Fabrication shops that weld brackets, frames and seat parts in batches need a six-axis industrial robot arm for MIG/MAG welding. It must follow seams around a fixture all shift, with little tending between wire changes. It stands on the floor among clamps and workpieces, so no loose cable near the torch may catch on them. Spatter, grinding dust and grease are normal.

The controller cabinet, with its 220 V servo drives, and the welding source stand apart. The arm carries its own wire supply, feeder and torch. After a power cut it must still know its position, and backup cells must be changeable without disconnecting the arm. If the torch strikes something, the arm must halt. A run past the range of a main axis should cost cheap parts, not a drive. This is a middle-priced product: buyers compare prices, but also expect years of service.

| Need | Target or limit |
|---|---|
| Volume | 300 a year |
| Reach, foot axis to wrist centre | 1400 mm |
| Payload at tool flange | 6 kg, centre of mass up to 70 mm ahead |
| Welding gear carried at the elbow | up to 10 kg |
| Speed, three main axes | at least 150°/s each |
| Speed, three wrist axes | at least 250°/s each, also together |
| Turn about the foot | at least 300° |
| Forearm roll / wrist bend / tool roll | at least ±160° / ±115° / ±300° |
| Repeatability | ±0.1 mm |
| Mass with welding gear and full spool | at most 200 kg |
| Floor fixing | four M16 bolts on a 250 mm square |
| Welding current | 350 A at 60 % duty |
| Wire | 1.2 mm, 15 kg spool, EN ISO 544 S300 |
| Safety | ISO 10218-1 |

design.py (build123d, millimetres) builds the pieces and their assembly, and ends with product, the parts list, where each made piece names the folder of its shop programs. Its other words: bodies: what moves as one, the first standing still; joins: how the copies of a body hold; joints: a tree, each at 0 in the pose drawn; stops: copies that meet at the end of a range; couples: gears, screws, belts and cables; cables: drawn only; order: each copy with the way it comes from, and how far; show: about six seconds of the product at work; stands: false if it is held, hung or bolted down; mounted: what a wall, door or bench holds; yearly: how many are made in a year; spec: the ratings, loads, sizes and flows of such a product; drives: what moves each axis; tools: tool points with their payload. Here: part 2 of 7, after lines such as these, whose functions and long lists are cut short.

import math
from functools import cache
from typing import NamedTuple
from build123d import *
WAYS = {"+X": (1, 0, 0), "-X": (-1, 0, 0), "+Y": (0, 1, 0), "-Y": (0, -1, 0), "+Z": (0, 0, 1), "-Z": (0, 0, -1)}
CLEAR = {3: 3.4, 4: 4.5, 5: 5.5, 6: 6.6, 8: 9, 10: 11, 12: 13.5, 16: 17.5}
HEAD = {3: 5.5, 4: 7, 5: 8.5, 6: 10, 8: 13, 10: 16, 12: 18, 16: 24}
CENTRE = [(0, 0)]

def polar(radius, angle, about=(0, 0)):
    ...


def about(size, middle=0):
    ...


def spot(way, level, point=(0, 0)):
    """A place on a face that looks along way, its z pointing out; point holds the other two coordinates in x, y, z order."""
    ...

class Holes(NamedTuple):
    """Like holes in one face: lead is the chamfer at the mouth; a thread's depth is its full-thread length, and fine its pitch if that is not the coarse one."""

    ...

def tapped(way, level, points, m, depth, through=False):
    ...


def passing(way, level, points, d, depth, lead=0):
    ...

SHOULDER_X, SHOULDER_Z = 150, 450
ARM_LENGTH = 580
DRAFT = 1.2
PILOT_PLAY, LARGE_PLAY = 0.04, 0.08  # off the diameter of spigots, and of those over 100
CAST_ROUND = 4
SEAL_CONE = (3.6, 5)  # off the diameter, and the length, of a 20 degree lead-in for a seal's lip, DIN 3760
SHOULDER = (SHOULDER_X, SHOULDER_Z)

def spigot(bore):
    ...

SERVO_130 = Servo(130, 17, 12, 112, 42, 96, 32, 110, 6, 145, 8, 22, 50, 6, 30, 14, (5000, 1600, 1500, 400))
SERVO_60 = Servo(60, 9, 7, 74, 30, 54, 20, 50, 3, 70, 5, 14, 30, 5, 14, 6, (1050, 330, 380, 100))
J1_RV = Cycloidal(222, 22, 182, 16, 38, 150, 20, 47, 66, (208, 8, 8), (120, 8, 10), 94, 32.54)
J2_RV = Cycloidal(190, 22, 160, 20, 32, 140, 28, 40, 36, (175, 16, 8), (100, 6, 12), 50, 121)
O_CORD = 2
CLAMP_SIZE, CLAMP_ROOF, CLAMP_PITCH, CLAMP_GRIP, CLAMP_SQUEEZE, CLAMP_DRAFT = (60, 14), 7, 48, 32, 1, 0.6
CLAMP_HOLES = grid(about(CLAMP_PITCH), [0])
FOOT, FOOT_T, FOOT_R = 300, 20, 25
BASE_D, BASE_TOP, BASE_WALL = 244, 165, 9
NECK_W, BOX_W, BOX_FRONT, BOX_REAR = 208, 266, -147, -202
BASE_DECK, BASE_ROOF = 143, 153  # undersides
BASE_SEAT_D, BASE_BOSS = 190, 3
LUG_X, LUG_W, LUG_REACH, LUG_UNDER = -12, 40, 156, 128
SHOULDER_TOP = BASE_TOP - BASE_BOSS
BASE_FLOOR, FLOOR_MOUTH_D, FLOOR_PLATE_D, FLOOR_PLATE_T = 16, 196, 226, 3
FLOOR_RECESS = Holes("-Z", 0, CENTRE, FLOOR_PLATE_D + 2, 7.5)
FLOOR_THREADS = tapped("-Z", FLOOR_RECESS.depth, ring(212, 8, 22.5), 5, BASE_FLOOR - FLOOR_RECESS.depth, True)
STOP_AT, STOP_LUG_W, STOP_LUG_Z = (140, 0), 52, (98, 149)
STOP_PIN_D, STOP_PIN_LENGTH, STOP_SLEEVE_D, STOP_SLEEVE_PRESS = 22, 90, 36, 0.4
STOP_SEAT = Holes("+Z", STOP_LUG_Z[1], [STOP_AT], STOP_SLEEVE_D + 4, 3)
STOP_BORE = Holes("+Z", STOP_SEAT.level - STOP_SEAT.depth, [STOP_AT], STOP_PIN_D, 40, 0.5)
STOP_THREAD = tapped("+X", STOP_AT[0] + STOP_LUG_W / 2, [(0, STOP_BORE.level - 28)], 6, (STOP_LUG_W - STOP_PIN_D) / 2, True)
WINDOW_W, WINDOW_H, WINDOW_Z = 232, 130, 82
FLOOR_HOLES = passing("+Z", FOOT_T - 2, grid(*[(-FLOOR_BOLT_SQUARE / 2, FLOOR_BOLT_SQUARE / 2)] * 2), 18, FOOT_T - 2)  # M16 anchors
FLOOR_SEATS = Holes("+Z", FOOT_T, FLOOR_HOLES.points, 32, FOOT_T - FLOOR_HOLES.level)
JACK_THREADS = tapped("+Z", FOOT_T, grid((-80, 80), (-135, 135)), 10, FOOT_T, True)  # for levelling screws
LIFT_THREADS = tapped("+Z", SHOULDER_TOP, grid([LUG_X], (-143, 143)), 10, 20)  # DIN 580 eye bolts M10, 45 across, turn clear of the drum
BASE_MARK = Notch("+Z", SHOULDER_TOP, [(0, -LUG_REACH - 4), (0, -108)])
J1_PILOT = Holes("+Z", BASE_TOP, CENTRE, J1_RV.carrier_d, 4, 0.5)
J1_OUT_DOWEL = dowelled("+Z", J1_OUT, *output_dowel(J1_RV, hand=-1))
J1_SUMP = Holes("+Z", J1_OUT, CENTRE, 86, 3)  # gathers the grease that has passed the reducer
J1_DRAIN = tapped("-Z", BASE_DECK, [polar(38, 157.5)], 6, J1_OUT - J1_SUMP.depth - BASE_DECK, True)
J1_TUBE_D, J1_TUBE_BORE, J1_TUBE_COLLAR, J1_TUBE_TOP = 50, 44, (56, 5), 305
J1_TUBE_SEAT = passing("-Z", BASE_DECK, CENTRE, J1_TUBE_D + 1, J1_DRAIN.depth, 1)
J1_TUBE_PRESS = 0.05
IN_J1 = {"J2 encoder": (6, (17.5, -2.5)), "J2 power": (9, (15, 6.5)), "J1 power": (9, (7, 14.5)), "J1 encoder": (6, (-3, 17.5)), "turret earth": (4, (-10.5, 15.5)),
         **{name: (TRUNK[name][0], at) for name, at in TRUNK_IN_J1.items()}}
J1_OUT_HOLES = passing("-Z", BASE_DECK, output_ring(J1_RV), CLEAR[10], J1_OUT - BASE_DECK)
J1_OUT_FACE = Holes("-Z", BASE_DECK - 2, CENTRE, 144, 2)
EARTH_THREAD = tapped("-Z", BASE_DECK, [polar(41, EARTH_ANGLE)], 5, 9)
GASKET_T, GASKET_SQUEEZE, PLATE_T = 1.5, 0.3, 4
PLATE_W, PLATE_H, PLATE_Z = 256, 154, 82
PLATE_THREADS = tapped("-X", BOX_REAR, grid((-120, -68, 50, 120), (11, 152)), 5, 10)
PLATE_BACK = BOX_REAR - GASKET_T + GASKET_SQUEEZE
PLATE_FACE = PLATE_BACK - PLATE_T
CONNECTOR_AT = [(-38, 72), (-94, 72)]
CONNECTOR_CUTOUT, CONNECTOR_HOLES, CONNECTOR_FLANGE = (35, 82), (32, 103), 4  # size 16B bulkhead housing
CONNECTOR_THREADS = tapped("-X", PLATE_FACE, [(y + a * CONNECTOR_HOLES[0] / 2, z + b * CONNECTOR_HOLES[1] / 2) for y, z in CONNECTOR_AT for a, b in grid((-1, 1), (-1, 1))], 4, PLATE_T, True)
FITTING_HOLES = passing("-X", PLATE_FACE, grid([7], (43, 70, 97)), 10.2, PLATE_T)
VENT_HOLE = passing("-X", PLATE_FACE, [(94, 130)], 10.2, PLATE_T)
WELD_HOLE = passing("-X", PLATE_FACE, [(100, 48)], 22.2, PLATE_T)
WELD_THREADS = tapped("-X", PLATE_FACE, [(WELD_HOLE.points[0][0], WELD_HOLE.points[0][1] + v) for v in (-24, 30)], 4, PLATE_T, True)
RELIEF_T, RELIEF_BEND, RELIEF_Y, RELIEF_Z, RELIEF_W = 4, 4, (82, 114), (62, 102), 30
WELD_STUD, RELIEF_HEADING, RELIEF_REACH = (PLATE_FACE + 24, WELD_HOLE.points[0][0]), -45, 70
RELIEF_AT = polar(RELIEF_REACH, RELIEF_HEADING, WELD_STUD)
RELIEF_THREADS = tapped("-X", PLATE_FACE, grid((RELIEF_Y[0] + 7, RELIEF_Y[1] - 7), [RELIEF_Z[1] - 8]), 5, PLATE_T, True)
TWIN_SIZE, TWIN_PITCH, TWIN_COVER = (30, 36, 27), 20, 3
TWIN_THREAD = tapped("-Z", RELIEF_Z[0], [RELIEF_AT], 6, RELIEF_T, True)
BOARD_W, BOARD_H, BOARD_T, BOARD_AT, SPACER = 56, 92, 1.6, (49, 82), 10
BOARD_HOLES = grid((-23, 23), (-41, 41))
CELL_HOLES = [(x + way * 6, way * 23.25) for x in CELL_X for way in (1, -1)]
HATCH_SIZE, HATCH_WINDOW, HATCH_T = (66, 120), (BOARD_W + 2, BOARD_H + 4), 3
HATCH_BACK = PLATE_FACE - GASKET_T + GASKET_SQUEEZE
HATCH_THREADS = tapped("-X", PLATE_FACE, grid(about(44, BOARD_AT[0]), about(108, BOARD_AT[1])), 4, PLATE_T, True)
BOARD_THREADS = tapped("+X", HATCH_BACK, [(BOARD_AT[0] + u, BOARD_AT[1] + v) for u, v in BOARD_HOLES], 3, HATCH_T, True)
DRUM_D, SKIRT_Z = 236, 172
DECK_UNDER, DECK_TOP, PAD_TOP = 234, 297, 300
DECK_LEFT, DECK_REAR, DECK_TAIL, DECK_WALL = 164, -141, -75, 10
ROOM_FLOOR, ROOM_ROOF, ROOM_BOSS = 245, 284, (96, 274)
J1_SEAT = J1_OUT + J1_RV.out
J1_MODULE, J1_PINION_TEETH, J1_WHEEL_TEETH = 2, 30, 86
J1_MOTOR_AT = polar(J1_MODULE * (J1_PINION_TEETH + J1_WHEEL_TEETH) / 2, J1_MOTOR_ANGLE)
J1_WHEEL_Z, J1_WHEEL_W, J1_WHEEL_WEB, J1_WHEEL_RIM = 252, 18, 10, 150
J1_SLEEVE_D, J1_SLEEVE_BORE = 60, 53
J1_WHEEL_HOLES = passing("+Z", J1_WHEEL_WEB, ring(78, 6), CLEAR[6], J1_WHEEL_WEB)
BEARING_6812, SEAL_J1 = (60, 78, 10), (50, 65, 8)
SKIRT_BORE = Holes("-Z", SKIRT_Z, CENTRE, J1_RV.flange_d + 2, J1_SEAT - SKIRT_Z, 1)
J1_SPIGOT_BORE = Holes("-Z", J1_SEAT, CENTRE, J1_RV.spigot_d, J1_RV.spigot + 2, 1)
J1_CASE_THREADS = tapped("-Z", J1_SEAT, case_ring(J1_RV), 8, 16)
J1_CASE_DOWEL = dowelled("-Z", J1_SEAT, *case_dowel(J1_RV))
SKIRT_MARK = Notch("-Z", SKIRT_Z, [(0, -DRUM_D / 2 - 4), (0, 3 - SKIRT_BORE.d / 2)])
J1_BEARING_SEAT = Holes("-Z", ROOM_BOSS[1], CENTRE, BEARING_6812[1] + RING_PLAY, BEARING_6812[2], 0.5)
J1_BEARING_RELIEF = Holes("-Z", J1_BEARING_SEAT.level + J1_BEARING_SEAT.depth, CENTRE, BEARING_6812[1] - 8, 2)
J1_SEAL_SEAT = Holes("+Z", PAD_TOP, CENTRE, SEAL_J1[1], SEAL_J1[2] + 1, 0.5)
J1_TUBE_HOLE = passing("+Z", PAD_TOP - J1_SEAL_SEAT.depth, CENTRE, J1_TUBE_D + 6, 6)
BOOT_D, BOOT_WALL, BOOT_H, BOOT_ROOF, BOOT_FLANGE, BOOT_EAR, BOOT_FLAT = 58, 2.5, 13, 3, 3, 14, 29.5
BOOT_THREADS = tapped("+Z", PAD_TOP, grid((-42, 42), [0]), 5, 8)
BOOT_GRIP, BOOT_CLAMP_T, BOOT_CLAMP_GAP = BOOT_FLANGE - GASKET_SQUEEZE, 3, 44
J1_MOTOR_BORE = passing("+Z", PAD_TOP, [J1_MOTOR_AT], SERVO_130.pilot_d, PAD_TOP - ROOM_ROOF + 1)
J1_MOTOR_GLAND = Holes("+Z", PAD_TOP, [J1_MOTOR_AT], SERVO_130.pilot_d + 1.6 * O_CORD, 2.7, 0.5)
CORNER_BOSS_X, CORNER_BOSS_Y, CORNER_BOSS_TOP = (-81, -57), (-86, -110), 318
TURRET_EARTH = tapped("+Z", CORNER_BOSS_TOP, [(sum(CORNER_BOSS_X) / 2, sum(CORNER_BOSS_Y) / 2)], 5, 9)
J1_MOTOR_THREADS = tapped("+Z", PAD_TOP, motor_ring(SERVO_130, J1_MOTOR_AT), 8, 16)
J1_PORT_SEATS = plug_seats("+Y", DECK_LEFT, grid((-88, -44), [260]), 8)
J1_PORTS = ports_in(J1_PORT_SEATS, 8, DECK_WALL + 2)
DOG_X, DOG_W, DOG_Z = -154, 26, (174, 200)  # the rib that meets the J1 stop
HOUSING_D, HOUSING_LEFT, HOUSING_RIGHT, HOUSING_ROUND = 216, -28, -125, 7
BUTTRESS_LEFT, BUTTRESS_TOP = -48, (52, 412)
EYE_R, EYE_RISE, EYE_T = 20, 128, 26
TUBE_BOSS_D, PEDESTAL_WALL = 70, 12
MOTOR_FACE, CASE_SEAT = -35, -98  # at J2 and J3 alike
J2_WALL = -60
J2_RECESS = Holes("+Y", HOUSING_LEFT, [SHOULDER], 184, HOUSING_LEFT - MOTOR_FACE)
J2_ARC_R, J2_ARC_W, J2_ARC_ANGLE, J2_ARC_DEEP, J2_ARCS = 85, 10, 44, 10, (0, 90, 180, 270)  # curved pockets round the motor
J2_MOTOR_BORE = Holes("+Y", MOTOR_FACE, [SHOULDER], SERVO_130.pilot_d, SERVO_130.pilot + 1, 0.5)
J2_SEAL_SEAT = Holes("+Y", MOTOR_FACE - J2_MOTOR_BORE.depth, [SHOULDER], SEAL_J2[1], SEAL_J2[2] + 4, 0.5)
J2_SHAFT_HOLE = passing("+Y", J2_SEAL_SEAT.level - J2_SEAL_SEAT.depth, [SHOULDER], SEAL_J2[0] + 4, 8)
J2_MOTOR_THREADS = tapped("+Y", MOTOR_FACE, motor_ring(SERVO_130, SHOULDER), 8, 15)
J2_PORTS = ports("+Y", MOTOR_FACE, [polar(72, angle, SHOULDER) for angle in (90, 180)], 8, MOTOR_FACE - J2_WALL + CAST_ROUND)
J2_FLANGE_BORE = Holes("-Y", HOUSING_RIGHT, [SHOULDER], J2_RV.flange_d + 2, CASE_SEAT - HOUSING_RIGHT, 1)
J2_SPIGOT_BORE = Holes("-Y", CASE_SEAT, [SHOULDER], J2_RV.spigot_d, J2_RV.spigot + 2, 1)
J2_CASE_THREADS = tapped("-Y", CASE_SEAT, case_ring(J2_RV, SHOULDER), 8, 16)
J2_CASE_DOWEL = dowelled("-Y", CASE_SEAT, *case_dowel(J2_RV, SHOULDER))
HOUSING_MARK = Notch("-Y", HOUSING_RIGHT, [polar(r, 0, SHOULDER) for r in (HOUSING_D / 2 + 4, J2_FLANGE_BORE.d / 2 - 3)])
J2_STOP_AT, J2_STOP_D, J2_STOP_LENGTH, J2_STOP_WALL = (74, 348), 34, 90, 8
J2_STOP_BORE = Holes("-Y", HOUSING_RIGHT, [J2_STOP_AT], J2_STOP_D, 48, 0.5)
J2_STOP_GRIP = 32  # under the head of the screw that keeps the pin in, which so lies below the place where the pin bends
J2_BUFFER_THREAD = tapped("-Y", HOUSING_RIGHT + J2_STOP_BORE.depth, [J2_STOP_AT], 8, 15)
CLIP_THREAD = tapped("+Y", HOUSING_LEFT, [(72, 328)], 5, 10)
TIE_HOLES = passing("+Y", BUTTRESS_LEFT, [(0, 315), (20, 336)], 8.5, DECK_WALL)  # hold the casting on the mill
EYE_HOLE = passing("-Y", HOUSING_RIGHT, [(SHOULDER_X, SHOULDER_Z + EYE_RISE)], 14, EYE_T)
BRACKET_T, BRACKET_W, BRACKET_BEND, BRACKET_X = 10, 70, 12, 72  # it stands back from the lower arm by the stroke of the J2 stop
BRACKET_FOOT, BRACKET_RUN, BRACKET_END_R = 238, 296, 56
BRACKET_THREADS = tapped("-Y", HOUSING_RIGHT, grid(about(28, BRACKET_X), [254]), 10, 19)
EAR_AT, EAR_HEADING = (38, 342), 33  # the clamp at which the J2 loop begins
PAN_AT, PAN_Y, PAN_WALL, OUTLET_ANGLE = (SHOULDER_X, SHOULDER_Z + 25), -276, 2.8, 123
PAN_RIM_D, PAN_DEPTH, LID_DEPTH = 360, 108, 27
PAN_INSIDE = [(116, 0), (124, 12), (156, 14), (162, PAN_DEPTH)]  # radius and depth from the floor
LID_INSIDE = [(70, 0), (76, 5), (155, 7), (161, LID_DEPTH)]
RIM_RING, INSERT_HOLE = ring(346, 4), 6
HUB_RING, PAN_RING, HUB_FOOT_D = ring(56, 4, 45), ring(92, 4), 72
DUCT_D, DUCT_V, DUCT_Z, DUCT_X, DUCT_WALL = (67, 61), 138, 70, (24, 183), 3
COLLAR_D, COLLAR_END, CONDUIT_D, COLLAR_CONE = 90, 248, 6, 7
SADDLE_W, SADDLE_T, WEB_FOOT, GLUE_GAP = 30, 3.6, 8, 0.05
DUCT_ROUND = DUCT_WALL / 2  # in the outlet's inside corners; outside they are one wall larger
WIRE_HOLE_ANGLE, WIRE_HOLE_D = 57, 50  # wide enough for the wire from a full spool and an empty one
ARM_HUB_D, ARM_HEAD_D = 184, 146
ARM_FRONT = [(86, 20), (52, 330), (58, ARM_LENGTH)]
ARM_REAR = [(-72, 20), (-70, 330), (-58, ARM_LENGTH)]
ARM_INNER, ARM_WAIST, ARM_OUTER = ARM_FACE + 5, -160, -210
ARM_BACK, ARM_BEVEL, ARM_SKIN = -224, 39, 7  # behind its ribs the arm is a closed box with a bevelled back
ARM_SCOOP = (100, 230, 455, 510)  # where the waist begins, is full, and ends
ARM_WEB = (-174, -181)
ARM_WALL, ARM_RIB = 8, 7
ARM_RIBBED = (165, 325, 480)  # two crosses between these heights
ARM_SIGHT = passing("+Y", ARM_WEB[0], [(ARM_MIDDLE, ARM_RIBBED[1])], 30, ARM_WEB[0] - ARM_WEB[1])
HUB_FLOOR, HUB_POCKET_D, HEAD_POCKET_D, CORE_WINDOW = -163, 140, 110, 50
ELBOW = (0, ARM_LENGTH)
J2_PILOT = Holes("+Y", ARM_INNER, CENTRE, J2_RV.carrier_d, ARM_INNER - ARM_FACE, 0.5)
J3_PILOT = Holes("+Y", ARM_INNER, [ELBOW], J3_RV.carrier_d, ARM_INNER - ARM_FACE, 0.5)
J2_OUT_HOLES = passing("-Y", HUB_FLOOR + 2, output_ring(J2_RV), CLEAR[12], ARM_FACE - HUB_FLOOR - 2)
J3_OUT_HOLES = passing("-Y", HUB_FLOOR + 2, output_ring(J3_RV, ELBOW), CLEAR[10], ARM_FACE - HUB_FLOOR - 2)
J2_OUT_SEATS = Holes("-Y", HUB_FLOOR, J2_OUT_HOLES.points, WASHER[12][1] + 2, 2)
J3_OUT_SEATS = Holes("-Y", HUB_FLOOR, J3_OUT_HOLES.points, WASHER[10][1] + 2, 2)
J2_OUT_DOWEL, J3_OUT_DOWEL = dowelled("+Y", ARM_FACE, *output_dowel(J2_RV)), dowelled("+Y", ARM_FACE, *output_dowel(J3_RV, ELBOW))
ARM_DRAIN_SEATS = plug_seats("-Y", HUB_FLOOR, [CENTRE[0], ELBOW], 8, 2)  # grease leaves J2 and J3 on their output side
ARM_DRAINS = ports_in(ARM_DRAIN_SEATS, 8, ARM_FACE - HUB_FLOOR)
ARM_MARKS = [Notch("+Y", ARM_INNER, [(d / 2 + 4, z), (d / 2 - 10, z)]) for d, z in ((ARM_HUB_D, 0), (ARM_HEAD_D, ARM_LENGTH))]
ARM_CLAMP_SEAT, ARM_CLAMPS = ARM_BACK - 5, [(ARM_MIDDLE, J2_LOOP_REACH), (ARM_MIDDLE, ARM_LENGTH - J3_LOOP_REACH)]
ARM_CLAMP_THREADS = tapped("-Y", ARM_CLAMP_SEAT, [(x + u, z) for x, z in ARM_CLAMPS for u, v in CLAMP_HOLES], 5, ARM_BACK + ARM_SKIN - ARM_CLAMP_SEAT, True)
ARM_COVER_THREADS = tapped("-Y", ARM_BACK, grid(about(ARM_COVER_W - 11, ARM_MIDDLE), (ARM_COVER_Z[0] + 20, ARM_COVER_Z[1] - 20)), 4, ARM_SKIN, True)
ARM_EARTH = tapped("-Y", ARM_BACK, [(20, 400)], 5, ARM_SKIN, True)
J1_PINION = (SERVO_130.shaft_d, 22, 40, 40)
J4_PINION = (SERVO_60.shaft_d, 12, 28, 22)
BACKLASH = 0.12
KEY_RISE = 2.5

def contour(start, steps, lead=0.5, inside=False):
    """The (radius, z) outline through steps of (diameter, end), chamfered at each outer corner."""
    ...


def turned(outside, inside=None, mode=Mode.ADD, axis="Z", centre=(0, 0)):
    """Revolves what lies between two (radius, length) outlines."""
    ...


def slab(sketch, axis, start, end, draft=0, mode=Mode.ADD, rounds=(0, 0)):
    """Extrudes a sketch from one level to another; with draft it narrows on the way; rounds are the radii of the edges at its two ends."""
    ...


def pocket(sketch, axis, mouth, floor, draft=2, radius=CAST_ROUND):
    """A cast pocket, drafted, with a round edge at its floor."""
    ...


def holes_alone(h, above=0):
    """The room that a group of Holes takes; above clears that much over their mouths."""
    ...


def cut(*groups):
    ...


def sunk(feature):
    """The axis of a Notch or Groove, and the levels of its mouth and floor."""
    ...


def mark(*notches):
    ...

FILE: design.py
def grooved(*grooves):
    for groove in grooves:
        with BuildSketch(mode=Mode.PRIVATE) as track:
            with Locations(groove.at):
                Circle((groove.bore + O_CORD + groove.width) / 2)
                Circle((groove.bore + O_CORD - groove.width) / 2, mode=Mode.SUBTRACT)
        slab(track.sketch, *sunk(groove), mode=Mode.SUBTRACT)


def coned(outline):
    """A tube's outline, with the lead-in for a seal's lip in place of its last chamfer."""
    (r, _), (_, end) = outline[-2:]
    return [*outline[:-2], (r, end - SEAL_CONE[1]), (r - SEAL_CONE[0] / 2, end)]


def discs(d, points=CENTRE):
    with BuildSketch() as sketch:
        with Locations(*points):
            Circle(d / 2)
    return sketch.sketch


def oblong(u, v, radius=0):
    """A rectangle between two pairs of coordinates."""
    with BuildSketch() as sketch:
        with Locations((sum(u) / 2, sum(v) / 2)):
            Rectangle(abs(u[1] - u[0]), abs(v[1] - v[0]))
        if radius:
            fillet(sketch.vertices(), radius)
    return sketch.sketch


def figure(points, radius=0):
    with BuildSketch() as sketch:
        Polygon(*points, align=None)
        if radius:
            fillet(sketch.vertices(), radius)
    face = sketch.face()
    return face if face.normal_at().Z > 0 else -face


def band(axis, low, high):
    """A band from low to high along X or Z, its two edges drafted away from the parting y = 0; it is seen along the other of the two."""
    fall = FOOT * math.tan(math.radians(DRAFT))
    points = [(0, low), (FOOT, low + fall), (FOOT, high - fall), (0, high), (-FOOT, high - fall), (-FOOT, low + fall)]
    return figure(points if axis == "Z" else [point[::-1] for point in points])


def wrapped(circles):
    """The outline of a band round circles of (centre, radius), taken counterclockwise."""
    normals = [math.degrees(math.atan2(b[1] - a[1], b[0] - a[0]) - math.acos((r - s) / math.dist(a, b))) for (a, r), (b, s) in zip(circles, circles[1:] + circles[:1])]
    with BuildSketch() as outline:
        with BuildLine():
            for k, (centre, radius) in enumerate(circles):
                CenterArc(centre, radius, normals[k - 1], (normals[k] - normals[k - 1]) % 360)
                following, its_radius = circles[(k + 1) % len(circles)]
                Line(polar(radius, normals[k], centre), polar(its_radius, normals[k], following))
        make_face()
    return outline.sketch


def corners(sketch):
    """The vertices at which the outline kinks."""
    ends = [(edge @ t, edge % t) for edge in sketch.edges() for t in (0, 1)]
    meeting = lambda vertex: [way for point, way in ends if (point - Vector(vertex)).length < 1e-4]
    return [vertex for vertex in sketch.vertices() if len(pair := meeting(vertex)) == 2 and pair[0].cross(pair[1]).length > 0.02]


def edges_on(part, axis, level):
    """The outer edges of the flat faces that lie across axis at level."""
    across = getattr(Axis, axis)
    return [edge for face in part.faces().filter_by(across).filter_by_position(across, level - 0.01, level + 0.01) for edge in face.outer_wire().edges()]


def involute(module, teeth, angle, backlash=BACKLASH):
    """Half the angle of a tooth, in radians, at the radius where the pressure angle is angle."""
    pressure = math.radians(20)
    return (math.pi / 2 - backlash / module) / teeth + math.tan(pressure) - pressure - math.tan(angle) + angle


def gear_outline(module, teeth):
    """Involute teeth, 20 degrees, with a gap on +x."""
    pitch = module * teeth / 2
    base, root, tip = pitch * math.cos(math.radians(20)), pitch - 1.25 * module, pitch + module
    radii = [max(base, root + 0.3 * module), pitch, tip]
    halves = [math.degrees(involute(module, teeth, math.acos(base / r))) for r in radii]
    foot = halves[0] + math.degrees(0.25 * module / root)
    edges = []
    for k in range(teeth):
        middle = 360 * (k + 0.5) / teeth
        up, down = ([polar(r, middle + way * half) for r, half in zip(radii, halves)] for way in (-1, 1))
        first, last, following = (polar(root, a) for a in (middle - foot, middle + foot, middle + 360 / teeth - foot))
        edges += [Edge.make_line(first, up[0]), Edge.make_three_point_arc(*up), Edge.make_three_point_arc(up[2], polar(tip, middle), down[2])]
        edges += [Edge.make_three_point_arc(*down[::-1]), Edge.make_line(down[0], last), Edge.make_line(last, following)]
    return Face(Wire(edges))


# ======== Base
LUGS = (about(LUG_W, LUG_X), about(2 * LUG_REACH))
STOP_LUG = ((BASE_D / 2 - 20, STOP_THREAD.level), about(STOP_LUG_W))


def base_plan(inset=0):
    with BuildSketch() as plan:
        Circle(BASE_D / 2 - inset)
        add(oblong((BOX_REAR + 20, 0), about(NECK_W - 2 * inset)))
        add(oblong((BOX_REAR - 6 + 2 * inset, BOX_FRONT - inset), about(BOX_W - 2 * inset)))
        fillet(corners(plan), 6 if inset else 10)
    return plan.sketch


@cache
def base_blank():
    with BuildPart() as base:
        slab(base_plan(), "Z", 0, SHOULDER_TOP, DRAFT, rounds=(0, CAST_ROUND))
        slab(oblong(about(FOOT), about(FOOT), FOOT_R), "Z", 0, FOOT_T, DRAFT, rounds=(0, 3))
        slab(oblong(*LUGS, 8), "Z", LUG_UNDER, SHOULDER_TOP, DRAFT, rounds=(0, 3))
        slab(oblong(*STOP_LUG, 12), "Z", *STOP_LUG_Z, DRAFT, rounds=(0, 2))
        slab(discs(BASE_SEAT_D), "Z", SHOULDER_TOP, BASE_TOP)
    return base.part


@cache
def base_room():
    with BuildPart() as room:
        slab(base_plan(BASE_WALL), "Z", BASE_FLOOR, BASE_ROOF, DRAFT, rounds=(2.5, 2.5))
        slab(discs(FLOOR_MOUTH_D), "Z", -4, BASE_FLOOR + 1)
        slab(discs(J1_OUT_FACE.d + 12), "Z", BASE_ROOF, J1_OUT_FACE.level, 10, Mode.SUBTRACT)
        slab(oblong(about(WINDOW_W), about(WINDOW_H, WINDOW_Z), 8), "X", BOX_REAR + 20, BOX_REAR - 10)
    return room.part


def make_base():
    with BuildPart() as base:
        add(base_blank())
        add(base_room(), mode=Mode.SUBTRACT)
        slab(oblong(about(FOOT), about(2 * BASE_TOP)), "X", BOX_REAR, BOX_REAR - 10, mode=Mode.SUBTRACT)
        cut(FLOOR_SEATS, FLOOR_HOLES, JACK_THREADS, LIFT_THREADS, FLOOR_RECESS, FLOOR_THREADS, PLATE_THREADS, EARTH_THREAD, STOP_SEAT, STOP_BORE, STOP_THREAD)
        cut(J1_PILOT, J1_SUMP, J1_DRAIN, J1_OUT_FACE, J1_TUBE_SEAT, J1_OUT_HOLES, J1_OUT_DOWEL)
        mark(BASE_MARK)
    return base.part


def floor_outline():
    with BuildSketch() as plate:
        Circle(FLOOR_PLATE_D / 2)
        add(discs(CLEAR[5], FLOOR_THREADS.points), mode=Mode.SUBTRACT)
    return plate.sketch


FLOOR_PLATE_TOP = FLOOR_RECESS.depth - GASKET_T + GASKET_SQUEEZE


def make_floor_plate():
    with BuildPart() as plate:
        slab(floor_outline(), "Z", FLOOR_PLATE_TOP, FLOOR_PLATE_TOP - FLOOR_PLATE_T)
    return plate.part


def make_floor_gasket():
    with BuildPart() as gasket:
        slab(floor_outline(), "Z", FLOOR_RECESS.depth, FLOOR_RECESS.depth - GASKET_T)
        cut(passing("+Z", FLOOR_RECESS.depth, CENTRE, FLOOR_MOUTH_D + 2, GASKET_T))
    return gasket.part


STOP_PIN_OUTSIDE = contour(-STOP_BORE.depth, [(spigot(STOP_PIN_D), STOP_PIN_LENGTH - STOP_BORE.depth)], 1)


def make_stop_pin():
    with BuildPart() as pin:
        turned(STOP_PIN_OUTSIDE)
    return pin.part


def on_board(size, radius):
    return oblong(about(size[0], BOARD_AT[0]), about(size[1], BOARD_AT[1]), radius)


def hatch_outline():
    with BuildSketch() as hatch:
        add(on_board(HATCH_SIZE, 6))
        add(discs(CLEAR[4], HATCH_THREADS.points), mode=Mode.SUBTRACT)
    return hatch.sketch


def make_battery_hatch():
    with BuildPart() as hatch:
        slab(hatch_outline(), "X", HATCH_BACK, HATCH_BACK - HATCH_T)
        cut(BOARD_THREADS)
    return hatch.part


def make_hatch_gasket():
    with BuildPart() as gasket:
        slab(hatch_outline(), "X", PLATE_FACE, PLATE_FACE - GASKET_T)
        slab(on_board(HATCH_WINDOW, 2), "X", PLATE_FACE, PLATE_FACE - GASKET_T, mode=Mode.SUBTRACT)
    return gasket.part


def plate_outline():
    with BuildSketch() as plate:
        add(oblong(about(PLATE_W), about(PLATE_H, PLATE_Z), 6))
        add(discs(CLEAR[5], PLATE_THREADS.points), mode=Mode.SUBTRACT)
    return plate.sketch


def make_connector_plate():
    with BuildPart() as plate:
        slab(plate_outline(), "X", PLATE_BACK, PLATE_FACE)
        for y, z in CONNECTOR_AT:
            slab(oblong(about(CONNECTOR_CUTOUT[0], y), about(CONNECTOR_CUTOUT[1], z), 2), "X", PLATE_BACK, PLATE_FACE, mode=Mode.SUBTRACT)
        slab(on_board(HATCH_WINDOW, 2), "X", PLATE_BACK, PLATE_FACE, mode=Mode.SUBTRACT)
        cut(CONNECTOR_THREADS, HATCH_THREADS, FITTING_HOLES, VENT_HOLE, WELD_HOLE, WELD_THREADS, RELIEF_THREADS)
    return plate.part


RELIEF_KNEE = (PLATE_BACK + RELIEF_T + RELIEF_BEND, RELIEF_Z[0] + RELIEF_T + RELIEF_BEND)  # where its bend ends, in x and in z
RELIEF_HOLES = passing("-X", PLATE_BACK, RELIEF_THREADS.points, CLEAR[5], RELIEF_T)
RELIEF_TIP_HOLE = passing("-X", PLATE_BACK, WELD_THREADS.points[1:], CLEAR[5], RELIEF_T)  # clears the tip of the socket's upper screw


def relief_arm():
    """The bracket's level arm, from the end of its bend: it passes between the battery board and the wall of the base's neck."""
    tip = polar(TWIN_SIZE[0] / 2, RELIEF_HEADING, RELIEF_AT)
    ends = [polar(RELIEF_W / 2, RELIEF_HEADING + turn, tip) for turn in (-90, 90)]
    knees = [(x + (level - y) / math.tan(math.radians(RELIEF_HEADING)), level) for (x, y), level in zip(ends, (RELIEF_Y[0], RELIEF_Y[1]))]
    with BuildSketch() as arm:
        Polygon((RELIEF_KNEE[0], RELIEF_Y[0]), knees[0], *ends, knees[1], (RELIEF_KNEE[0], RELIEF_Y[1]), align=None)
        fillet([v for v in arm.vertices() if v.X > RELIEF_KNEE[0] + 1], 4)
    return arm.sketch


def make_relief_bracket():
    x, z = RELIEF_KNEE
    with BuildPart() as bracket:
        slab(oblong(RELIEF_Y, (z, RELIEF_Z[1])), "X", PLATE_BACK, PLATE_BACK + RELIEF_T)
        with BuildSketch(mode=Mode.PRIVATE) as bend:
            add(discs(2 * (RELIEF_BEND + RELIEF_T), [RELIEF_KNEE]))
            add(discs(2 * RELIEF_BEND, [RELIEF_KNEE]), mode=Mode.SUBTRACT)
            add(oblong((PLATE_BACK - 1, x), (RELIEF_Z[0] - 1, z)), mode=Mode.INTERSECT)
        slab(bend.sketch, "Y", *RELIEF_Y)
        slab(relief_arm(), "Z", RELIEF_Z[0], RELIEF_Z[0] + RELIEF_T)
        cut(RELIEF_HOLES, RELIEF_TIP_HOLE, TWIN_THREAD)
    return bracket.part


def make_plate_gasket():
    with BuildPart() as gasket:
        slab(plate_outline(), "X", BOX_REAR, BOX_REAR - GASKET_T)
        slab(oblong(about(WINDOW_W), about(WINDOW_H, WINDOW_Z), 8), "X", BOX_REAR, BOX_REAR - GASKET_T, mode=Mode.SUBTRACT)
    return gasket.part


def make_battery_board():
    with BuildPart() as board:
        slab(oblong(about(BOARD_W), about(BOARD_H)), "Z", 0, BOARD_T)
        cut(passing("+Z", BOARD_T, BOARD_HOLES, 3.2, BOARD_T), passing("+Z", BOARD_T, CELL_HOLES, 2.64, BOARD_T))
    return board.part


J1_TUBE_OUTSIDE = coned(contour(-J1_TUBE_COLLAR[1], [(J1_TUBE_COLLAR[0], 0), (J1_TUBE_SEAT.d + J1_TUBE_PRESS, J1_TUBE_SEAT.depth), (J1_TUBE_D, J1_TUBE_TOP - BASE_DECK)], 0.6))
J1_TUBE_INSIDE = contour(-J1_TUBE_COLLAR[1], [(J1_TUBE_BORE, J1_TUBE_TOP - BASE_DECK)], 0.3, inside=True)


def make_j1_tube():
    with BuildPart() as tube:
        turned(J1_TUBE_OUTSIDE, J1_TUBE_INSIDE)
    return tube.part


# ======== Turret
def deck_plan(inset=0):
    front = J1_MOTOR_AT[0] + SERVO_130.frame / 2 + 6
    with BuildSketch() as plan:
        left = [(DECK_REAR + inset, 0), (DECK_REAR + 4 + inset, DECK_LEFT - inset), (front - inset, DECK_LEFT - inset), (front + 4 - inset, 0)]
        right = [(30, -60), (30, HOUSING_RIGHT + 3 + inset)] if inset else [(100, -50), (98, HOUSING_RIGHT + 3)]
        add(figure([*left, *right, (DECK_TAIL + 0.6 * inset, HOUSING_RIGHT + 3 + inset)]))
        Circle(DRUM_D / 2 + 1 - 1.6 * inset)
        fillet([v for v in corners(plan) if v.X < 0 or v.Y > DRUM_D / 2 + 5], 22 - inset)
    return plan.sketch


def housing_profile():
    """The J2 housing on its pedestal."""
    with BuildSketch() as profile:
        add(discs(HOUSING_D, [SHOULDER]))
        add(figure([(44, DECK_UNDER - 6), (130, DECK_UNDER - 6), (158, DECK_TOP), (204, SHOULDER_Z - 86), (SHOULDER_X, SHOULDER_Z), (48, SHOULDER_Z - 20)]))
        fillet(corners(profile), 14)
    return profile.sketch


def pedestal_pocket():
    """Lightens the pedestal under the J2 housing."""
    floor, rear = ROOM_ROOF + PEDESTAL_WALL, J2_STOP_AT[0] + J2_STOP_D / 2 + J2_STOP_WALL
    with BuildSketch() as pocket:
        add(figure([(rear, floor), (144, floor), (188, SHOULDER_Z - 90), (rear, SHOULDER_Z - 40)]))
        add(discs(HOUSING_D, [SHOULDER]), mode=Mode.SUBTRACT)
        fillet(corners(pocket), 7)
    return pocket.sketch


def buttress_profile(inset=0):
    if inset:
        return figure([(DECK_TAIL + 4.2 * inset, DECK_TOP + 4), (BUTTRESS_TOP[0] - 1.8 * inset, DECK_TOP + 4), (BUTTRESS_TOP[0] - 1.8 * inset, BUTTRESS_TOP[1] - 4 * inset)], 8)
    return figure([(DECK_TAIL + 12, DECK_TOP - 8), (BUTTRESS_TOP[0] + 20, DECK_TOP - 8), (BUTTRESS_TOP[0] + 20, BUTTRESS_TOP[1]), BUTTRESS_TOP, (DECK_TAIL + 12, DECK_TOP)])


def on_buttress(run, y):
    """A place on the buttress's drafted slope, run up from its foot: z points out of it, x down it."""
    foot = (DECK_TAIL + 12, DECK_TOP)
    slope = math.degrees(math.atan2(BUTTRESS_TOP[1] - foot[1], BUTTRESS_TOP[0] - foot[0]))
    x, z = polar(run, slope, foot)
    return Pos(x, BUTTRESS_LEFT, z) * Rot(0, -slope, 0) * Rot(DRAFT, 0, 0) * Pos(0, y - BUTTRESS_LEFT, 0) * Rot(0, 0, 180)


TURRET_CLAMP, TURRET_CLAMP_THREADS = on_buttress(92, -92), tapped("+Z", 0, CLAMP_HOLES, 5, DECK_WALL)


def corner_boss():
    return oblong(CORNER_BOSS_X, (DECK_TOP - DECK_WALL, CORNER_BOSS_TOP + 2), 3)


def eye_profile():
    with BuildSketch() as eye:
        add(discs(2 * EYE_R, EYE_HOLE.points))
        add(figure([(SHOULDER_X + u, SHOULDER_Z + v) for u, v in ((-EYE_R - 8, 96), (EYE_R + 8, 96), (EYE_R - 0.5, EYE_RISE + 4), (0.5 - EYE_R, EYE_RISE + 4))]))
    return eye.sketch


@cache
def turret_blank():
    with BuildPart() as turret:
        slab(deck_plan(), "Z", DECK_UNDER - 5, DECK_TOP + 5)
        slab(band("Z", DECK_UNDER, DECK_TOP), "X", -FOOT, FOOT, mode=Mode.INTERSECT)
        fillet([edge for edge in turret.edges() if edge.bounding_box().size.Z < DECK_WALL and abs(edge.center().Y) > 1], CAST_ROUND)
        slab(discs(DRUM_D), "Z", SKIRT_Z, DECK_UNDER + 10)
        with BuildSketch(mode=Mode.PRIVATE) as pad:
            add(oblong(about(SERVO_130.frame + 4, J1_MOTOR_AT[0]), (-20, J1_MOTOR_AT[1] + SERVO_130.frame / 2 + 2), 20))
            Circle(TUBE_BOSS_D / 2)
            SlotCenterPoint(CENTRE[0], BOOT_THREADS.points[0], BOOT_EAR + 2)
        slab(pad.sketch, "Z", DECK_TOP - DECK_WALL, PAD_TOP)
        slab(housing_profile(), "Y", HOUSING_LEFT, HOUSING_RIGHT, DRAFT, rounds=(HOUSING_ROUND, 0))
        slab(buttress_profile(), "Y", BUTTRESS_LEFT, HOUSING_RIGHT + 6, DRAFT)
        pocket(buttress_profile(DECK_WALL), "Y", HOUSING_RIGHT + 5, BUTTRESS_LEFT - DECK_WALL)
        pocket(pedestal_pocket(), "Y", HOUSING_RIGHT - 1, HOUSING_LEFT - PEDESTAL_WALL, radius=3)
        slab(eye_profile(), "Y", HOUSING_RIGHT + EYE_T, HOUSING_RIGHT, DRAFT, rounds=(3, 0))
        slab(corner_boss(), "Y", *CORNER_BOSS_Y, DRAFT)
        dog = [(4 - DRUM_D / 2, DOG_Z[0]), (4 - DRUM_D / 2, DECK_UNDER + 8), (DECK_REAR + 16, DECK_UNDER + 8), (DOG_X, DOG_Z[1]), (DOG_X, DOG_Z[0])]
        for side in (1, -1):
            slab(figure(dog, 4), "Y", 0, side * DOG_W / 2, 3)
        pocket(discs(J2_RV.spigot_d - 5, [SHOULDER]), "Y", HOUSING_RIGHT - 1, J2_WALL, DRAFT)
        pocket(discs(J2_FLANGE_BORE.d - 6, [SHOULDER]), "Y", HOUSING_RIGHT - 1, CASE_SEAT - 3, DRAFT, 2.5)
    return turret.part


@cache
def turret_room():
    with BuildPart() as room:
        slab(deck_plan(DECK_WALL), "Z", ROOM_FLOOR, ROOM_ROOF, rounds=(CAST_ROUND, CAST_ROUND))
        slab(oblong((0, 124), (HOUSING_RIGHT + 30, HOUSING_LEFT - PEDESTAL_WALL), 12), "Z", ROOM_FLOOR, ROOM_ROOF, rounds=(CAST_ROUND, CAST_ROUND))
        slab(discs(24, J1_MOTOR_THREADS.points), "Z", ROOM_ROOF, ROOM_BOSS[1], mode=Mode.SUBTRACT)
        slab(discs(ROOM_BOSS[0]), "Z", ROOM_ROOF, ROOM_BOSS[1], mode=Mode.SUBTRACT)
        turned(contour(SKIRT_Z - 8, [(SKIRT_BORE.d - 6, J1_SEAT - 3), (J1_RV.spigot_d - 5, J1_SEAT + J1_SPIGOT_BORE.depth - 2), (J1_RV.spigot_d + 4, ROOM_FLOOR + 1)], 0))
    return room.part


def motor_arcs():
    with BuildSketch() as arcs:
        for angle in J2_ARCS:
            SlotArc(CenterArc(SHOULDER, J2_ARC_R, angle - J2_ARC_ANGLE / 2, J2_ARC_ANGLE, mode=Mode.PRIVATE), J2_ARC_W)
    return arcs.sketch


def make_turret():
    with BuildPart() as turret:
        add(turret_blank())
        add(turret_room(), mode=Mode.SUBTRACT)
        slab(discs(40, TURRET_EARTH.points), "Z", CORNER_BOSS_TOP, CORNER_BOSS_TOP + 3, mode=Mode.SUBTRACT)
        slab(motor_arcs(), "Y", MOTOR_FACE, MOTOR_FACE - J2_ARC_DEEP, mode=Mode.SUBTRACT)
        cut(SKIRT_BORE, J1_SPIGOT_BORE, J1_CASE_THREADS, J1_CASE_DOWEL, J1_BEARING_SEAT, J1_BEARING_RELIEF, J1_SEAL_SEAT)
        cut(J1_TUBE_HOLE, J1_MOTOR_BORE, J1_MOTOR_GLAND, J1_MOTOR_THREADS, J1_PORT_SEATS, J1_PORTS, TURRET_EARTH, BOOT_THREADS)
        cut(J2_RECESS, J2_MOTOR_BORE, J2_SEAL_SEAT, J2_SHAFT_HOLE, J2_MOTOR_THREADS, J2_PORTS, CLIP_THREAD)
        cut(J2_FLANGE_BORE, J2_SPIGOT_BORE, J2_CASE_THREADS, J2_CASE_DOWEL, J2_STOP_BORE, J2_BUFFER_THREAD, EYE_HOLE, TIE_HOLES, BRACKET_THREADS)
        mark(SKIRT_MARK, HOUSING_MARK)
        with Locations(TURRET_CLAMP):
            add(holes_alone(TURRET_CLAMP_THREADS, above=1), mode=Mode.SUBTRACT)
    return turret.part


J2_STOP_OUTSIDE = contour(0, [(spigot(J2_STOP_D), J2_STOP_LENGTH)], 1)

J2_STOP_SEAT = Holes("+Z", J2_STOP_LENGTH, CENTRE, HEAD[J2_BUFFER_THREAD.d] + 1, J2_STOP_LENGTH - J2_STOP_GRIP, 0.5)
J2_STOP_HOLE = passing("+Z", J2_STOP_GRIP, CENTRE, CLEAR[J2_BUFFER_THREAD.d], J2_STOP_GRIP)


def make_j2_stop_pin():
    with BuildPart() as pin:
        turned(J2_STOP_OUTSIDE)
        cut(J2_STOP_SEAT, J2_STOP_HOLE)
    return pin.part


def boot_flange():
    """The outline of the boot's flange and of its clamp."""
    with BuildSketch() as flange:
        Circle(TUBE_BOSS_D / 2)
        SlotCenterPoint(CENTRE[0], BOOT_THREADS.points[0], BOOT_EAR)
        fillet(corners(flange), 4)
        add(oblong(about(FOOT), (BOOT_FLAT, FOOT)), mode=Mode.SUBTRACT)
        add(discs(CLEAR[5], BOOT_THREADS.points), mode=Mode.SUBTRACT)
    return flange.sketch


BOOT_RIM = SEAL_J1[2] - J1_SEAL_SEAT.depth  # it stands on the J1 seal's face


def boot_room():
    """The hollow over the tube's end, and a hole for each cable, which wipes the cable and lets it twist."""
    r = BOOT_D / 2 - BOOT_WALL
    with BuildPart() as room:
        turned([(r + 0.2, BOOT_RIM), (r - 0.2, BOOT_H - BOOT_ROOF)])
        for d, at in IN_J1.values():
            slab(discs(d, [at]), "Z", BOOT_H - BOOT_ROOF, BOOT_H)
    return room.part


def make_j1_boot():
    """It opens along knife cuts to go round the laid cables; they are left off"""
    r = BOOT_D / 2
    with BuildPart() as boot:
        turned([(r, BOOT_RIM), (r, BOOT_FLANGE), (r - 0.3, BOOT_H)])
        fillet(boot.edges().group_by(Axis.Z)[-1], 2)
        slab(boot_flange(), "Z", 0, BOOT_FLANGE)
        add(boot_room(), mode=Mode.SUBTRACT)
    return boot.part


def make_boot_clamp():
    """Open on the motor's side, to pass the cables."""
    with BuildPart() as clamp:
        with BuildSketch():
            add(boot_flange())
            Circle(BOOT_D / 2 + 0.3, mode=Mode.SUBTRACT)
            add(oblong(about(BOOT_CLAMP_GAP), (0, FOOT)), mode=Mode.SUBTRACT)
            add(oblong(about(FOOT), (BOOT_FLAT - 6, FOOT)), mode=Mode.SUBTRACT)
        extrude(amount=BOOT_CLAMP_T)
    return clamp.part


def pinion_blank(module, teeth, sizes):
    """Outer and inner outline; the teeth begin at z = 0, the hub follows them."""
    bore, width, hub, length = sizes
    return contour(0, [(module * (teeth + 2), width), (hub, length)]), contour(0, [(bore + 0.02, length)], inside=True)


def set_screw_hole(sizes, key, m):
    bore, width, hub, length = sizes
    return tapped("+X", hub / 2, [(0, (width + length) / 2)], m, (hub - bore) / 2 - KEY_RISE, True)


J1_SET_SCREW, J4_SET_SCREW = set_screw_hole(J1_PINION, SERVO_130.key, 6), set_screw_hole(J4_PINION, SERVO_60.key, 4)


def pinion(module, teeth, sizes, key, set_screw):
    bore, width, hub, length = sizes
    with BuildPart() as gear:
        slab(gear_outline(module, teeth), "Z", 0, width)
        slab(discs(hub), "Z", width, length)
        turned(*pinion_blank(module, teeth, sizes), mode=Mode.INTERSECT)
        slab(oblong((0, bore / 2 + KEY_RISE + 0.2), about(key)), "Z", 0, length, mode=Mode.SUBTRACT)  # DIN 6885 keyway
        cut(set_screw)
    return gear.part


def make_j1_pinion():
    return pinion(J1_MODULE, J1_PINION_TEETH, J1_PINION, SERVO_130.key, J1_SET_SCREW)


J1_WHEEL_OUTSIDE = contour(0, [(J1_MODULE * (J1_WHEEL_TEETH + 2), J1_WHEEL_W)], 0)
J1_WHEEL_INSIDE = contour(0, [(J1_SLEEVE_D + PILOT_PLAY, J1_WHEEL_WEB), (J1_WHEEL_RIM, J1_WHEEL_W)], inside=True)


def make_j1_wheel():
    with BuildPart() as wheel:
        slab(gear_outline(J1_MODULE, J1_WHEEL_TEETH), "Z", 0, J1_WHEEL_W)
        turned(J1_WHEEL_INSIDE, mode=Mode.SUBTRACT)
        cut(J1_WHEEL_HOLES)
    return wheel.part


# ======== Spool holder
def across_clamp(at, heading, half=CLAMP_PITCH / 2):
    """The two points left and right of a clamp that stands across y; the trunk runs through it at that angle above x."""
    return [polar(half, heading + turn, at) for turn in (90, -90)]


def bracket_upright():
    """The leg that rises to the spool's axis, from the end of its bend, with the ear for the trunk's clamp."""
    foot, (rear, front) = BRACKET_RUN + BRACKET_BEND, about(BRACKET_W, BRACKET_X)
    ear = polar(10, EAR_HEADING + 180, across_clamp(EAR_AT, EAR_HEADING, CLAMP_SIZE[0] / 2 + 2)[0])
    with BuildSketch() as leg:
        with BuildLine():
            Polyline(polar(BRACKET_END_R, 150, PAN_AT), ear, (rear, foot + 1), (rear, foot), (front, foot), (front, foot + 30), polar(BRACKET_END_R, -40, PAN_AT))
            ThreePointArc(*[polar(BRACKET_END_R, angle, PAN_AT) for angle in (-40, 55, 150)])
        make_face()
        fillet(leg.vertices().sort_by(Axis.X)[0], 8)
    return leg.sketch


PAN_PLACE = spot("-Y", PAN_Y, PAN_AT) * Rot(0, 0, OUTLET_ANGLE)
HUB_POINTS, PAN_POINTS = ([polar(math.hypot(u, v), math.degrees(math.atan2(v, u)) + OUTLET_ANGLE, PAN_AT) for u, v in points] for points in (HUB_RING, PAN_RING))
HUB_HOLES = passing("+Y", PAN_Y + BRACKET_T, HUB_POINTS, CLEAR[6], BRACKET_T)
PAN_THREADS = tapped("-Y", PAN_Y, PAN_POINTS, 5, BRACKET_T, True)
EAR_THREADS = tapped("+Y", PAN_Y + BRACKET_T, across_clamp(EAR_AT, EAR_HEADING), 5, BRACKET_T, True)
BRACKET_HOLES = passing("-Y", HOUSING_RIGHT - BRACKET_T, BRACKET_THREADS.points, CLEAR[10], BRACKET_T)


def make_spool_bracket():
    half = BRACKET_T / 2
    with BuildPart() as bracket:
        with BuildSketch(mode=Mode.PRIVATE) as section:
            with BuildLine():
                run = BRACKET_RUN - half
                FilletPolyline((HOUSING_RIGHT - half, BRACKET_FOOT), (HOUSING_RIGHT - half, run), (PAN_Y + half, run), (PAN_Y + half, BRACKET_RUN + BRACKET_BEND + 1), radius=BRACKET_BEND + half)
            trace(line_width=BRACKET_T)
        slab(section.sketch, "X", *about(BRACKET_W, BRACKET_X))
        slab(bracket_upright(), "Y", PAN_Y, PAN_Y + BRACKET_T)
        cut(HUB_HOLES, PAN_THREADS, EAR_THREADS, BRACKET_HOLES)
    return bracket.part


def dish_section(inside, grow=0):
    """Half the section of what a formed dish encloses, its floor at z = PAN_WALL, grown by its wall."""
    depth = inside[-1][1] + PAN_WALL
    with BuildSketch() as section:
        Polygon((-20, PAN_WALL), *[(r, z + PAN_WALL) for r, z in inside], (PAN_RIM_D / 2 + 20, depth), (PAN_RIM_D / 2 + 20, depth + 20), (-20, depth + 20), align=None)
        fillet([v for v in section.vertices() if 0 < v.X < PAN_RIM_D / 2], 4)
        if grow:
            offset(amount=grow)
    return section.sketch


def dish(inside, rim_hole):
    with BuildPart() as shell:
        with BuildSketch(Plane.XZ):
            add(dish_section(inside, PAN_WALL))
            add(dish_section(inside), mode=Mode.SUBTRACT)
            add(oblong((0, PAN_RIM_D / 2), (-1, inside[-1][1] + PAN_WALL + 1)), mode=Mode.INTERSECT)
        revolve(axis=Axis.Z)
        cut(passing("-Z", inside[-1][1] - 1, RIM_RING, rim_hole, PAN_WALL + 2))
    return shell.part


def pan_radius(z):
    """The radius of the pan's inner wall."""
    (r0, z0), (r1, z1) = PAN_INSIDE[-2:]
    return r0 + (r1 - r0) * (z - PAN_WALL - z0) / (z1 - z0)


WIRE_HOLE = passing("+X", pan_radius(DUCT_Z) + PAN_WALL + 3, [(0, DUCT_Z)], WIRE_HOLE_D, 12)
PAN_HOLES, PAN_EYE = passing("-Z", 0, PAN_RING, CLEAR[5], PAN_WALL), passing("-Z", 0, CENTRE, HUB_FOOT_D + 1, PAN_WALL)


def make_spool_pan():
    with BuildPart() as pan:
        add(dish(PAN_INSIDE, INSERT_HOLE))
        cut(PAN_HOLES, PAN_EYE)
        with Locations(Rot(0, 0, WIRE_HOLE_ANGLE)):
            cut(WIRE_HOLE)
    return pan.part


def make_spool_lid():
    return dish(LID_INSIDE, CLEAR[4])


DUCT_LINE = (DUCT_V, DUCT_Z)
COLLAR_FLOOR = DUCT_X[1] + DUCT_WALL
SADDLE_R, SADDLE_END = pan_radius(DUCT_Z) + PAN_WALL + SADDLE_T, DUCT_V - DUCT_D[1] / 2 + 8


def round_duct(outline, radii):
    """Revolves a (radius, x) outline about the duct's line; radii rounds the corners that it numbers."""
    with BuildSketch(Plane((0, *DUCT_LINE))) as section:
        Polygon((outline[0][1], 0), *[(x, r) for r, x in outline], (outline[-1][1], 0), align=None)
        for k, radius in radii.items():
            fillet(section.vertices().sort_by_distance(outline[k][::-1])[0], radius)
    return revolve(section.sketch, Axis((0, *DUCT_LINE), WAYS["+X"]), mode=Mode.PRIVATE)


def duct_room():
    """What the outlet leaves free toward the pan: the pan itself and the duct's bore."""
    with BuildPart() as room:
        turned([(pan_radius(z) + PAN_WALL + GLUE_GAP, z) for z in about(DUCT_D[0] + 8, DUCT_Z)])
        slab(oblong((-PAN_RIM_D, DUCT_X[0]), (0, PAN_RIM_D / 2)), "Z", *about(DUCT_D[0] + 8, DUCT_Z))
        add(round_duct([(d / 2 - DUCT_WALL, x) for d, x in zip(DUCT_D, DUCT_X)], {1: DUCT_ROUND}))
    return room.part


def collar_room():
    """The cup of the collar, and the hole in its floor for the conduit's push-in fitting."""
    r, hole = COLLAR_D / 2 - DUCT_WALL, FITTING_HOLES.d / 2
    return round_duct([(hole, DUCT_X[1]), (hole, COLLAR_FLOOR), (DUCT_D[1] / 2 - 1, COLLAR_FLOOR), (r - 1, COLLAR_FLOOR + COLLAR_CONE - 1), (r, COLLAR_END)], {2: DUCT_WALL, 3: DUCT_ROUND})


def outlet_body():
    with BuildPart() as body:
        turned([(SADDLE_R - 0.4, DUCT_Z - SADDLE_W / 2), (SADDLE_R, DUCT_Z), (SADDLE_R - 0.4, DUCT_Z + SADDLE_W / 2)])
        for way in (1, -1):
            slab(oblong((60, PAN_RIM_D), (-PAN_RIM_D, polar(SADDLE_R, WEB_FOOT)[1] - 2)), "Z", DUCT_Z, DUCT_Z + way * SADDLE_W, -2, Mode.SUBTRACT)
        slab(oblong((60, PAN_RIM_D), (0, SADDLE_END)), "Z", 0, PAN_DEPTH, mode=Mode.INTERSECT)
        add(round_duct([*[(d / 2, x) for d, x in zip(DUCT_D, DUCT_X)], (COLLAR_D / 2, DUCT_X[1] + COLLAR_CONE), (COLLAR_D / 2, COLLAR_END)], {1: DUCT_WALL, 2: DUCT_ROUND + DUCT_WALL}))
        web = [(DUCT_X[0], DUCT_V), (DUCT_X[0], DUCT_V + DUCT_D[0] / 2 + 2), (COLLAR_FLOOR + 4, DUCT_V + COLLAR_D / 2 - 4), (COLLAR_FLOOR + 4, DUCT_V - COLLAR_D / 2 + 4), polar(SADDLE_R - 1, WEB_FOOT + 2), (60, 60)]
        slab(figure(web), "Z", *about(DUCT_WALL, DUCT_Z))
    return body.part


def make_wire_outlet():
    with BuildPart() as outlet:
        add(outlet_body())
        add(duct_room(), mode=Mode.SUBTRACT)
        add(collar_room(), mode=Mode.SUBTRACT)
        web = outlet.faces().filter_by(Axis.Z).filter_by_position(Axis.Z, *about(DUCT_WALL + 1, DUCT_Z))
        seam = [edge for edge in outlet.edges() if abs(math.hypot(edge.center().X, edge.center().Y) - SADDLE_R) < 0.5 and DUCT_V - DUCT_D[0] / 2 < edge.center().Y < SADDLE_END and abs(edge.center().Z - DUCT_Z) < SADDLE_W / 2 - 1]
        fillet([*web.edges().filter_by(GeomType.LINE, reverse=True), *seam], DUCT_ROUND)
    return outlet.part


# ======== Lower arm
@cache
def arm_outline(inset=0):
    with BuildSketch() as outline:
        with BuildLine():
            ThreePointArc(*ARM_FRONT)
            ThreePointArc(*ARM_REAR)
            Line(ARM_FRONT[0], ARM_REAR[0])
            Line(ARM_FRONT[-1], ARM_REAR[-1])
        make_face()
        Circle(ARM_HUB_D / 2)
        add(discs(ARM_HEAD_D, [ELBOW]))
        fillet(corners(outline), 110)
        if inset:
            offset(amount=-inset)
    return outline.sketch


def arm_cells():
    """The pockets between two crosses of ribs."""
    half = ARM_HUB_D / 2 - 22
    with BuildSketch() as cells:
        add(arm_outline(ARM_WALL + 1))
        add(oblong(about(FOOT), (ARM_RIBBED[0], ARM_RIBBED[-1])), mode=Mode.INTERSECT)
        for low, high in zip(ARM_RIBBED, ARM_RIBBED[1:]):
            with Locations((ARM_SIGHT.points[0][0], (low + high) / 2)):
                for way in (1, -1):
                    Rectangle(ARM_RIB, 1.5 * (high - low), rotation=way * math.degrees(math.atan2(2 * half - 24, high - low)), mode=Mode.SUBTRACT)
        add(oblong(about(FOOT), (ARM_SCOOP[0] + 8, ARM_RIBBED[0] - ARM_RIB - 2)))
        add(arm_outline(ARM_WALL + 1), mode=Mode.INTERSECT)
        offset(amount=-5)
        offset(amount=5)
    return cells.sketch


@cache
def arm_room():
    """The hollow of the box, which opens into the pockets of both hubs."""
    with BuildPart() as room:
        with BuildSketch(mode=Mode.PRIVATE) as plan:
            add(arm_outline(ARM_WALL + 1))
            add(oblong(about(FOOT), (0, ARM_LENGTH)), mode=Mode.INTERSECT)
        slab(plan.sketch, "Y", ARM_OUTER + 2, ARM_WEB[1], rounds=(0, CAST_ROUND))
        slab(plan.sketch, "Y", ARM_OUTER + 2, ARM_BACK + ARM_SKIN, ARM_BEVEL)
        with BuildSketch(mode=Mode.PRIVATE) as between:
            add(oblong(about(FOOT), (0, ARM_LENGTH)))
            Circle(ARM_HUB_D / 2, mode=Mode.SUBTRACT)
            add(discs(ARM_HEAD_D, [ELBOW]), mode=Mode.SUBTRACT)
            add(oblong(about(CORE_WINDOW), (0, ARM_LENGTH)))
            add(oblong((-FOOT, FOOT), (HUB_POCKET_D / 4, ARM_LENGTH - HEAD_POCKET_D / 4)), mode=Mode.INTERSECT)
        slab(between.sketch, "Y", ARM_WEB[0], ARM_BACK, mode=Mode.INTERSECT)
        slab(discs(HUB_POCKET_D), "Y", ARM_BACK - 1, HUB_FLOOR, 2, rounds=(0, CAST_ROUND))
        slab(discs(HEAD_POCKET_D, [ELBOW]), "Y", ARM_BACK - 1, HUB_FLOOR, 2, rounds=(0, CAST_ROUND))
    return room.part


@cache
def arm_blank():
    begin, full, leave, end = ARM_SCOOP
    with BuildPart() as arm:
        slab(arm_outline(), "Y", ARM_OUTER, ARM_INNER, DRAFT)
        slab(arm_outline(), "Y", ARM_OUTER, ARM_BACK, ARM_BEVEL, rounds=(0, CAST_ROUND))
        for x, z in ARM_CLAMPS:
            slab(oblong(about(CLAMP_SIZE[0] + 6, x), about(CLAMP_SIZE[1] + 6, z), 5), "Y", ARM_BACK, ARM_CLAMP_SEAT, 10)
        with BuildSketch(mode=Mode.PRIVATE) as scoop:
            with BuildLine():
                Spline((ARM_INNER, begin), (ARM_WAIST, full), tangents=((-0.35, 1), (0, 1)))
                Line((ARM_WAIST, full), (ARM_WAIST, leave))
                Spline((ARM_WAIST, leave), (ARM_INNER, end), tangents=((0, 1), (1, 0.8)))
                Polyline((ARM_INNER, end), (ARM_INNER + 9, end), (ARM_INNER + 9, begin), (ARM_INNER, begin))
            make_face()
        slab(scoop.sketch, "X", *about(FOOT), mode=Mode.SUBTRACT)
        pocket(arm_cells(), "Y", ARM_INNER, ARM_WEB[0], 1.5, 3)
    return arm.part


def make_lower_arm():
    with BuildPart() as arm:
        add(arm_blank())
        add(arm_room(), mode=Mode.SUBTRACT)
        cut(J2_PILOT, J3_PILOT, J2_OUT_SEATS, J3_OUT_SEATS, J2_OUT_HOLES, J3_OUT_HOLES, J2_OUT_DOWEL, J3_OUT_DOWEL, ARM_DRAIN_SEATS, ARM_DRAINS)
        cut(ARM_SIGHT, ARM_COVER_THREADS, ARM_CLAMP_THREADS, ARM_EARTH)
        mark(*ARM_MARKS)
    return arm.part
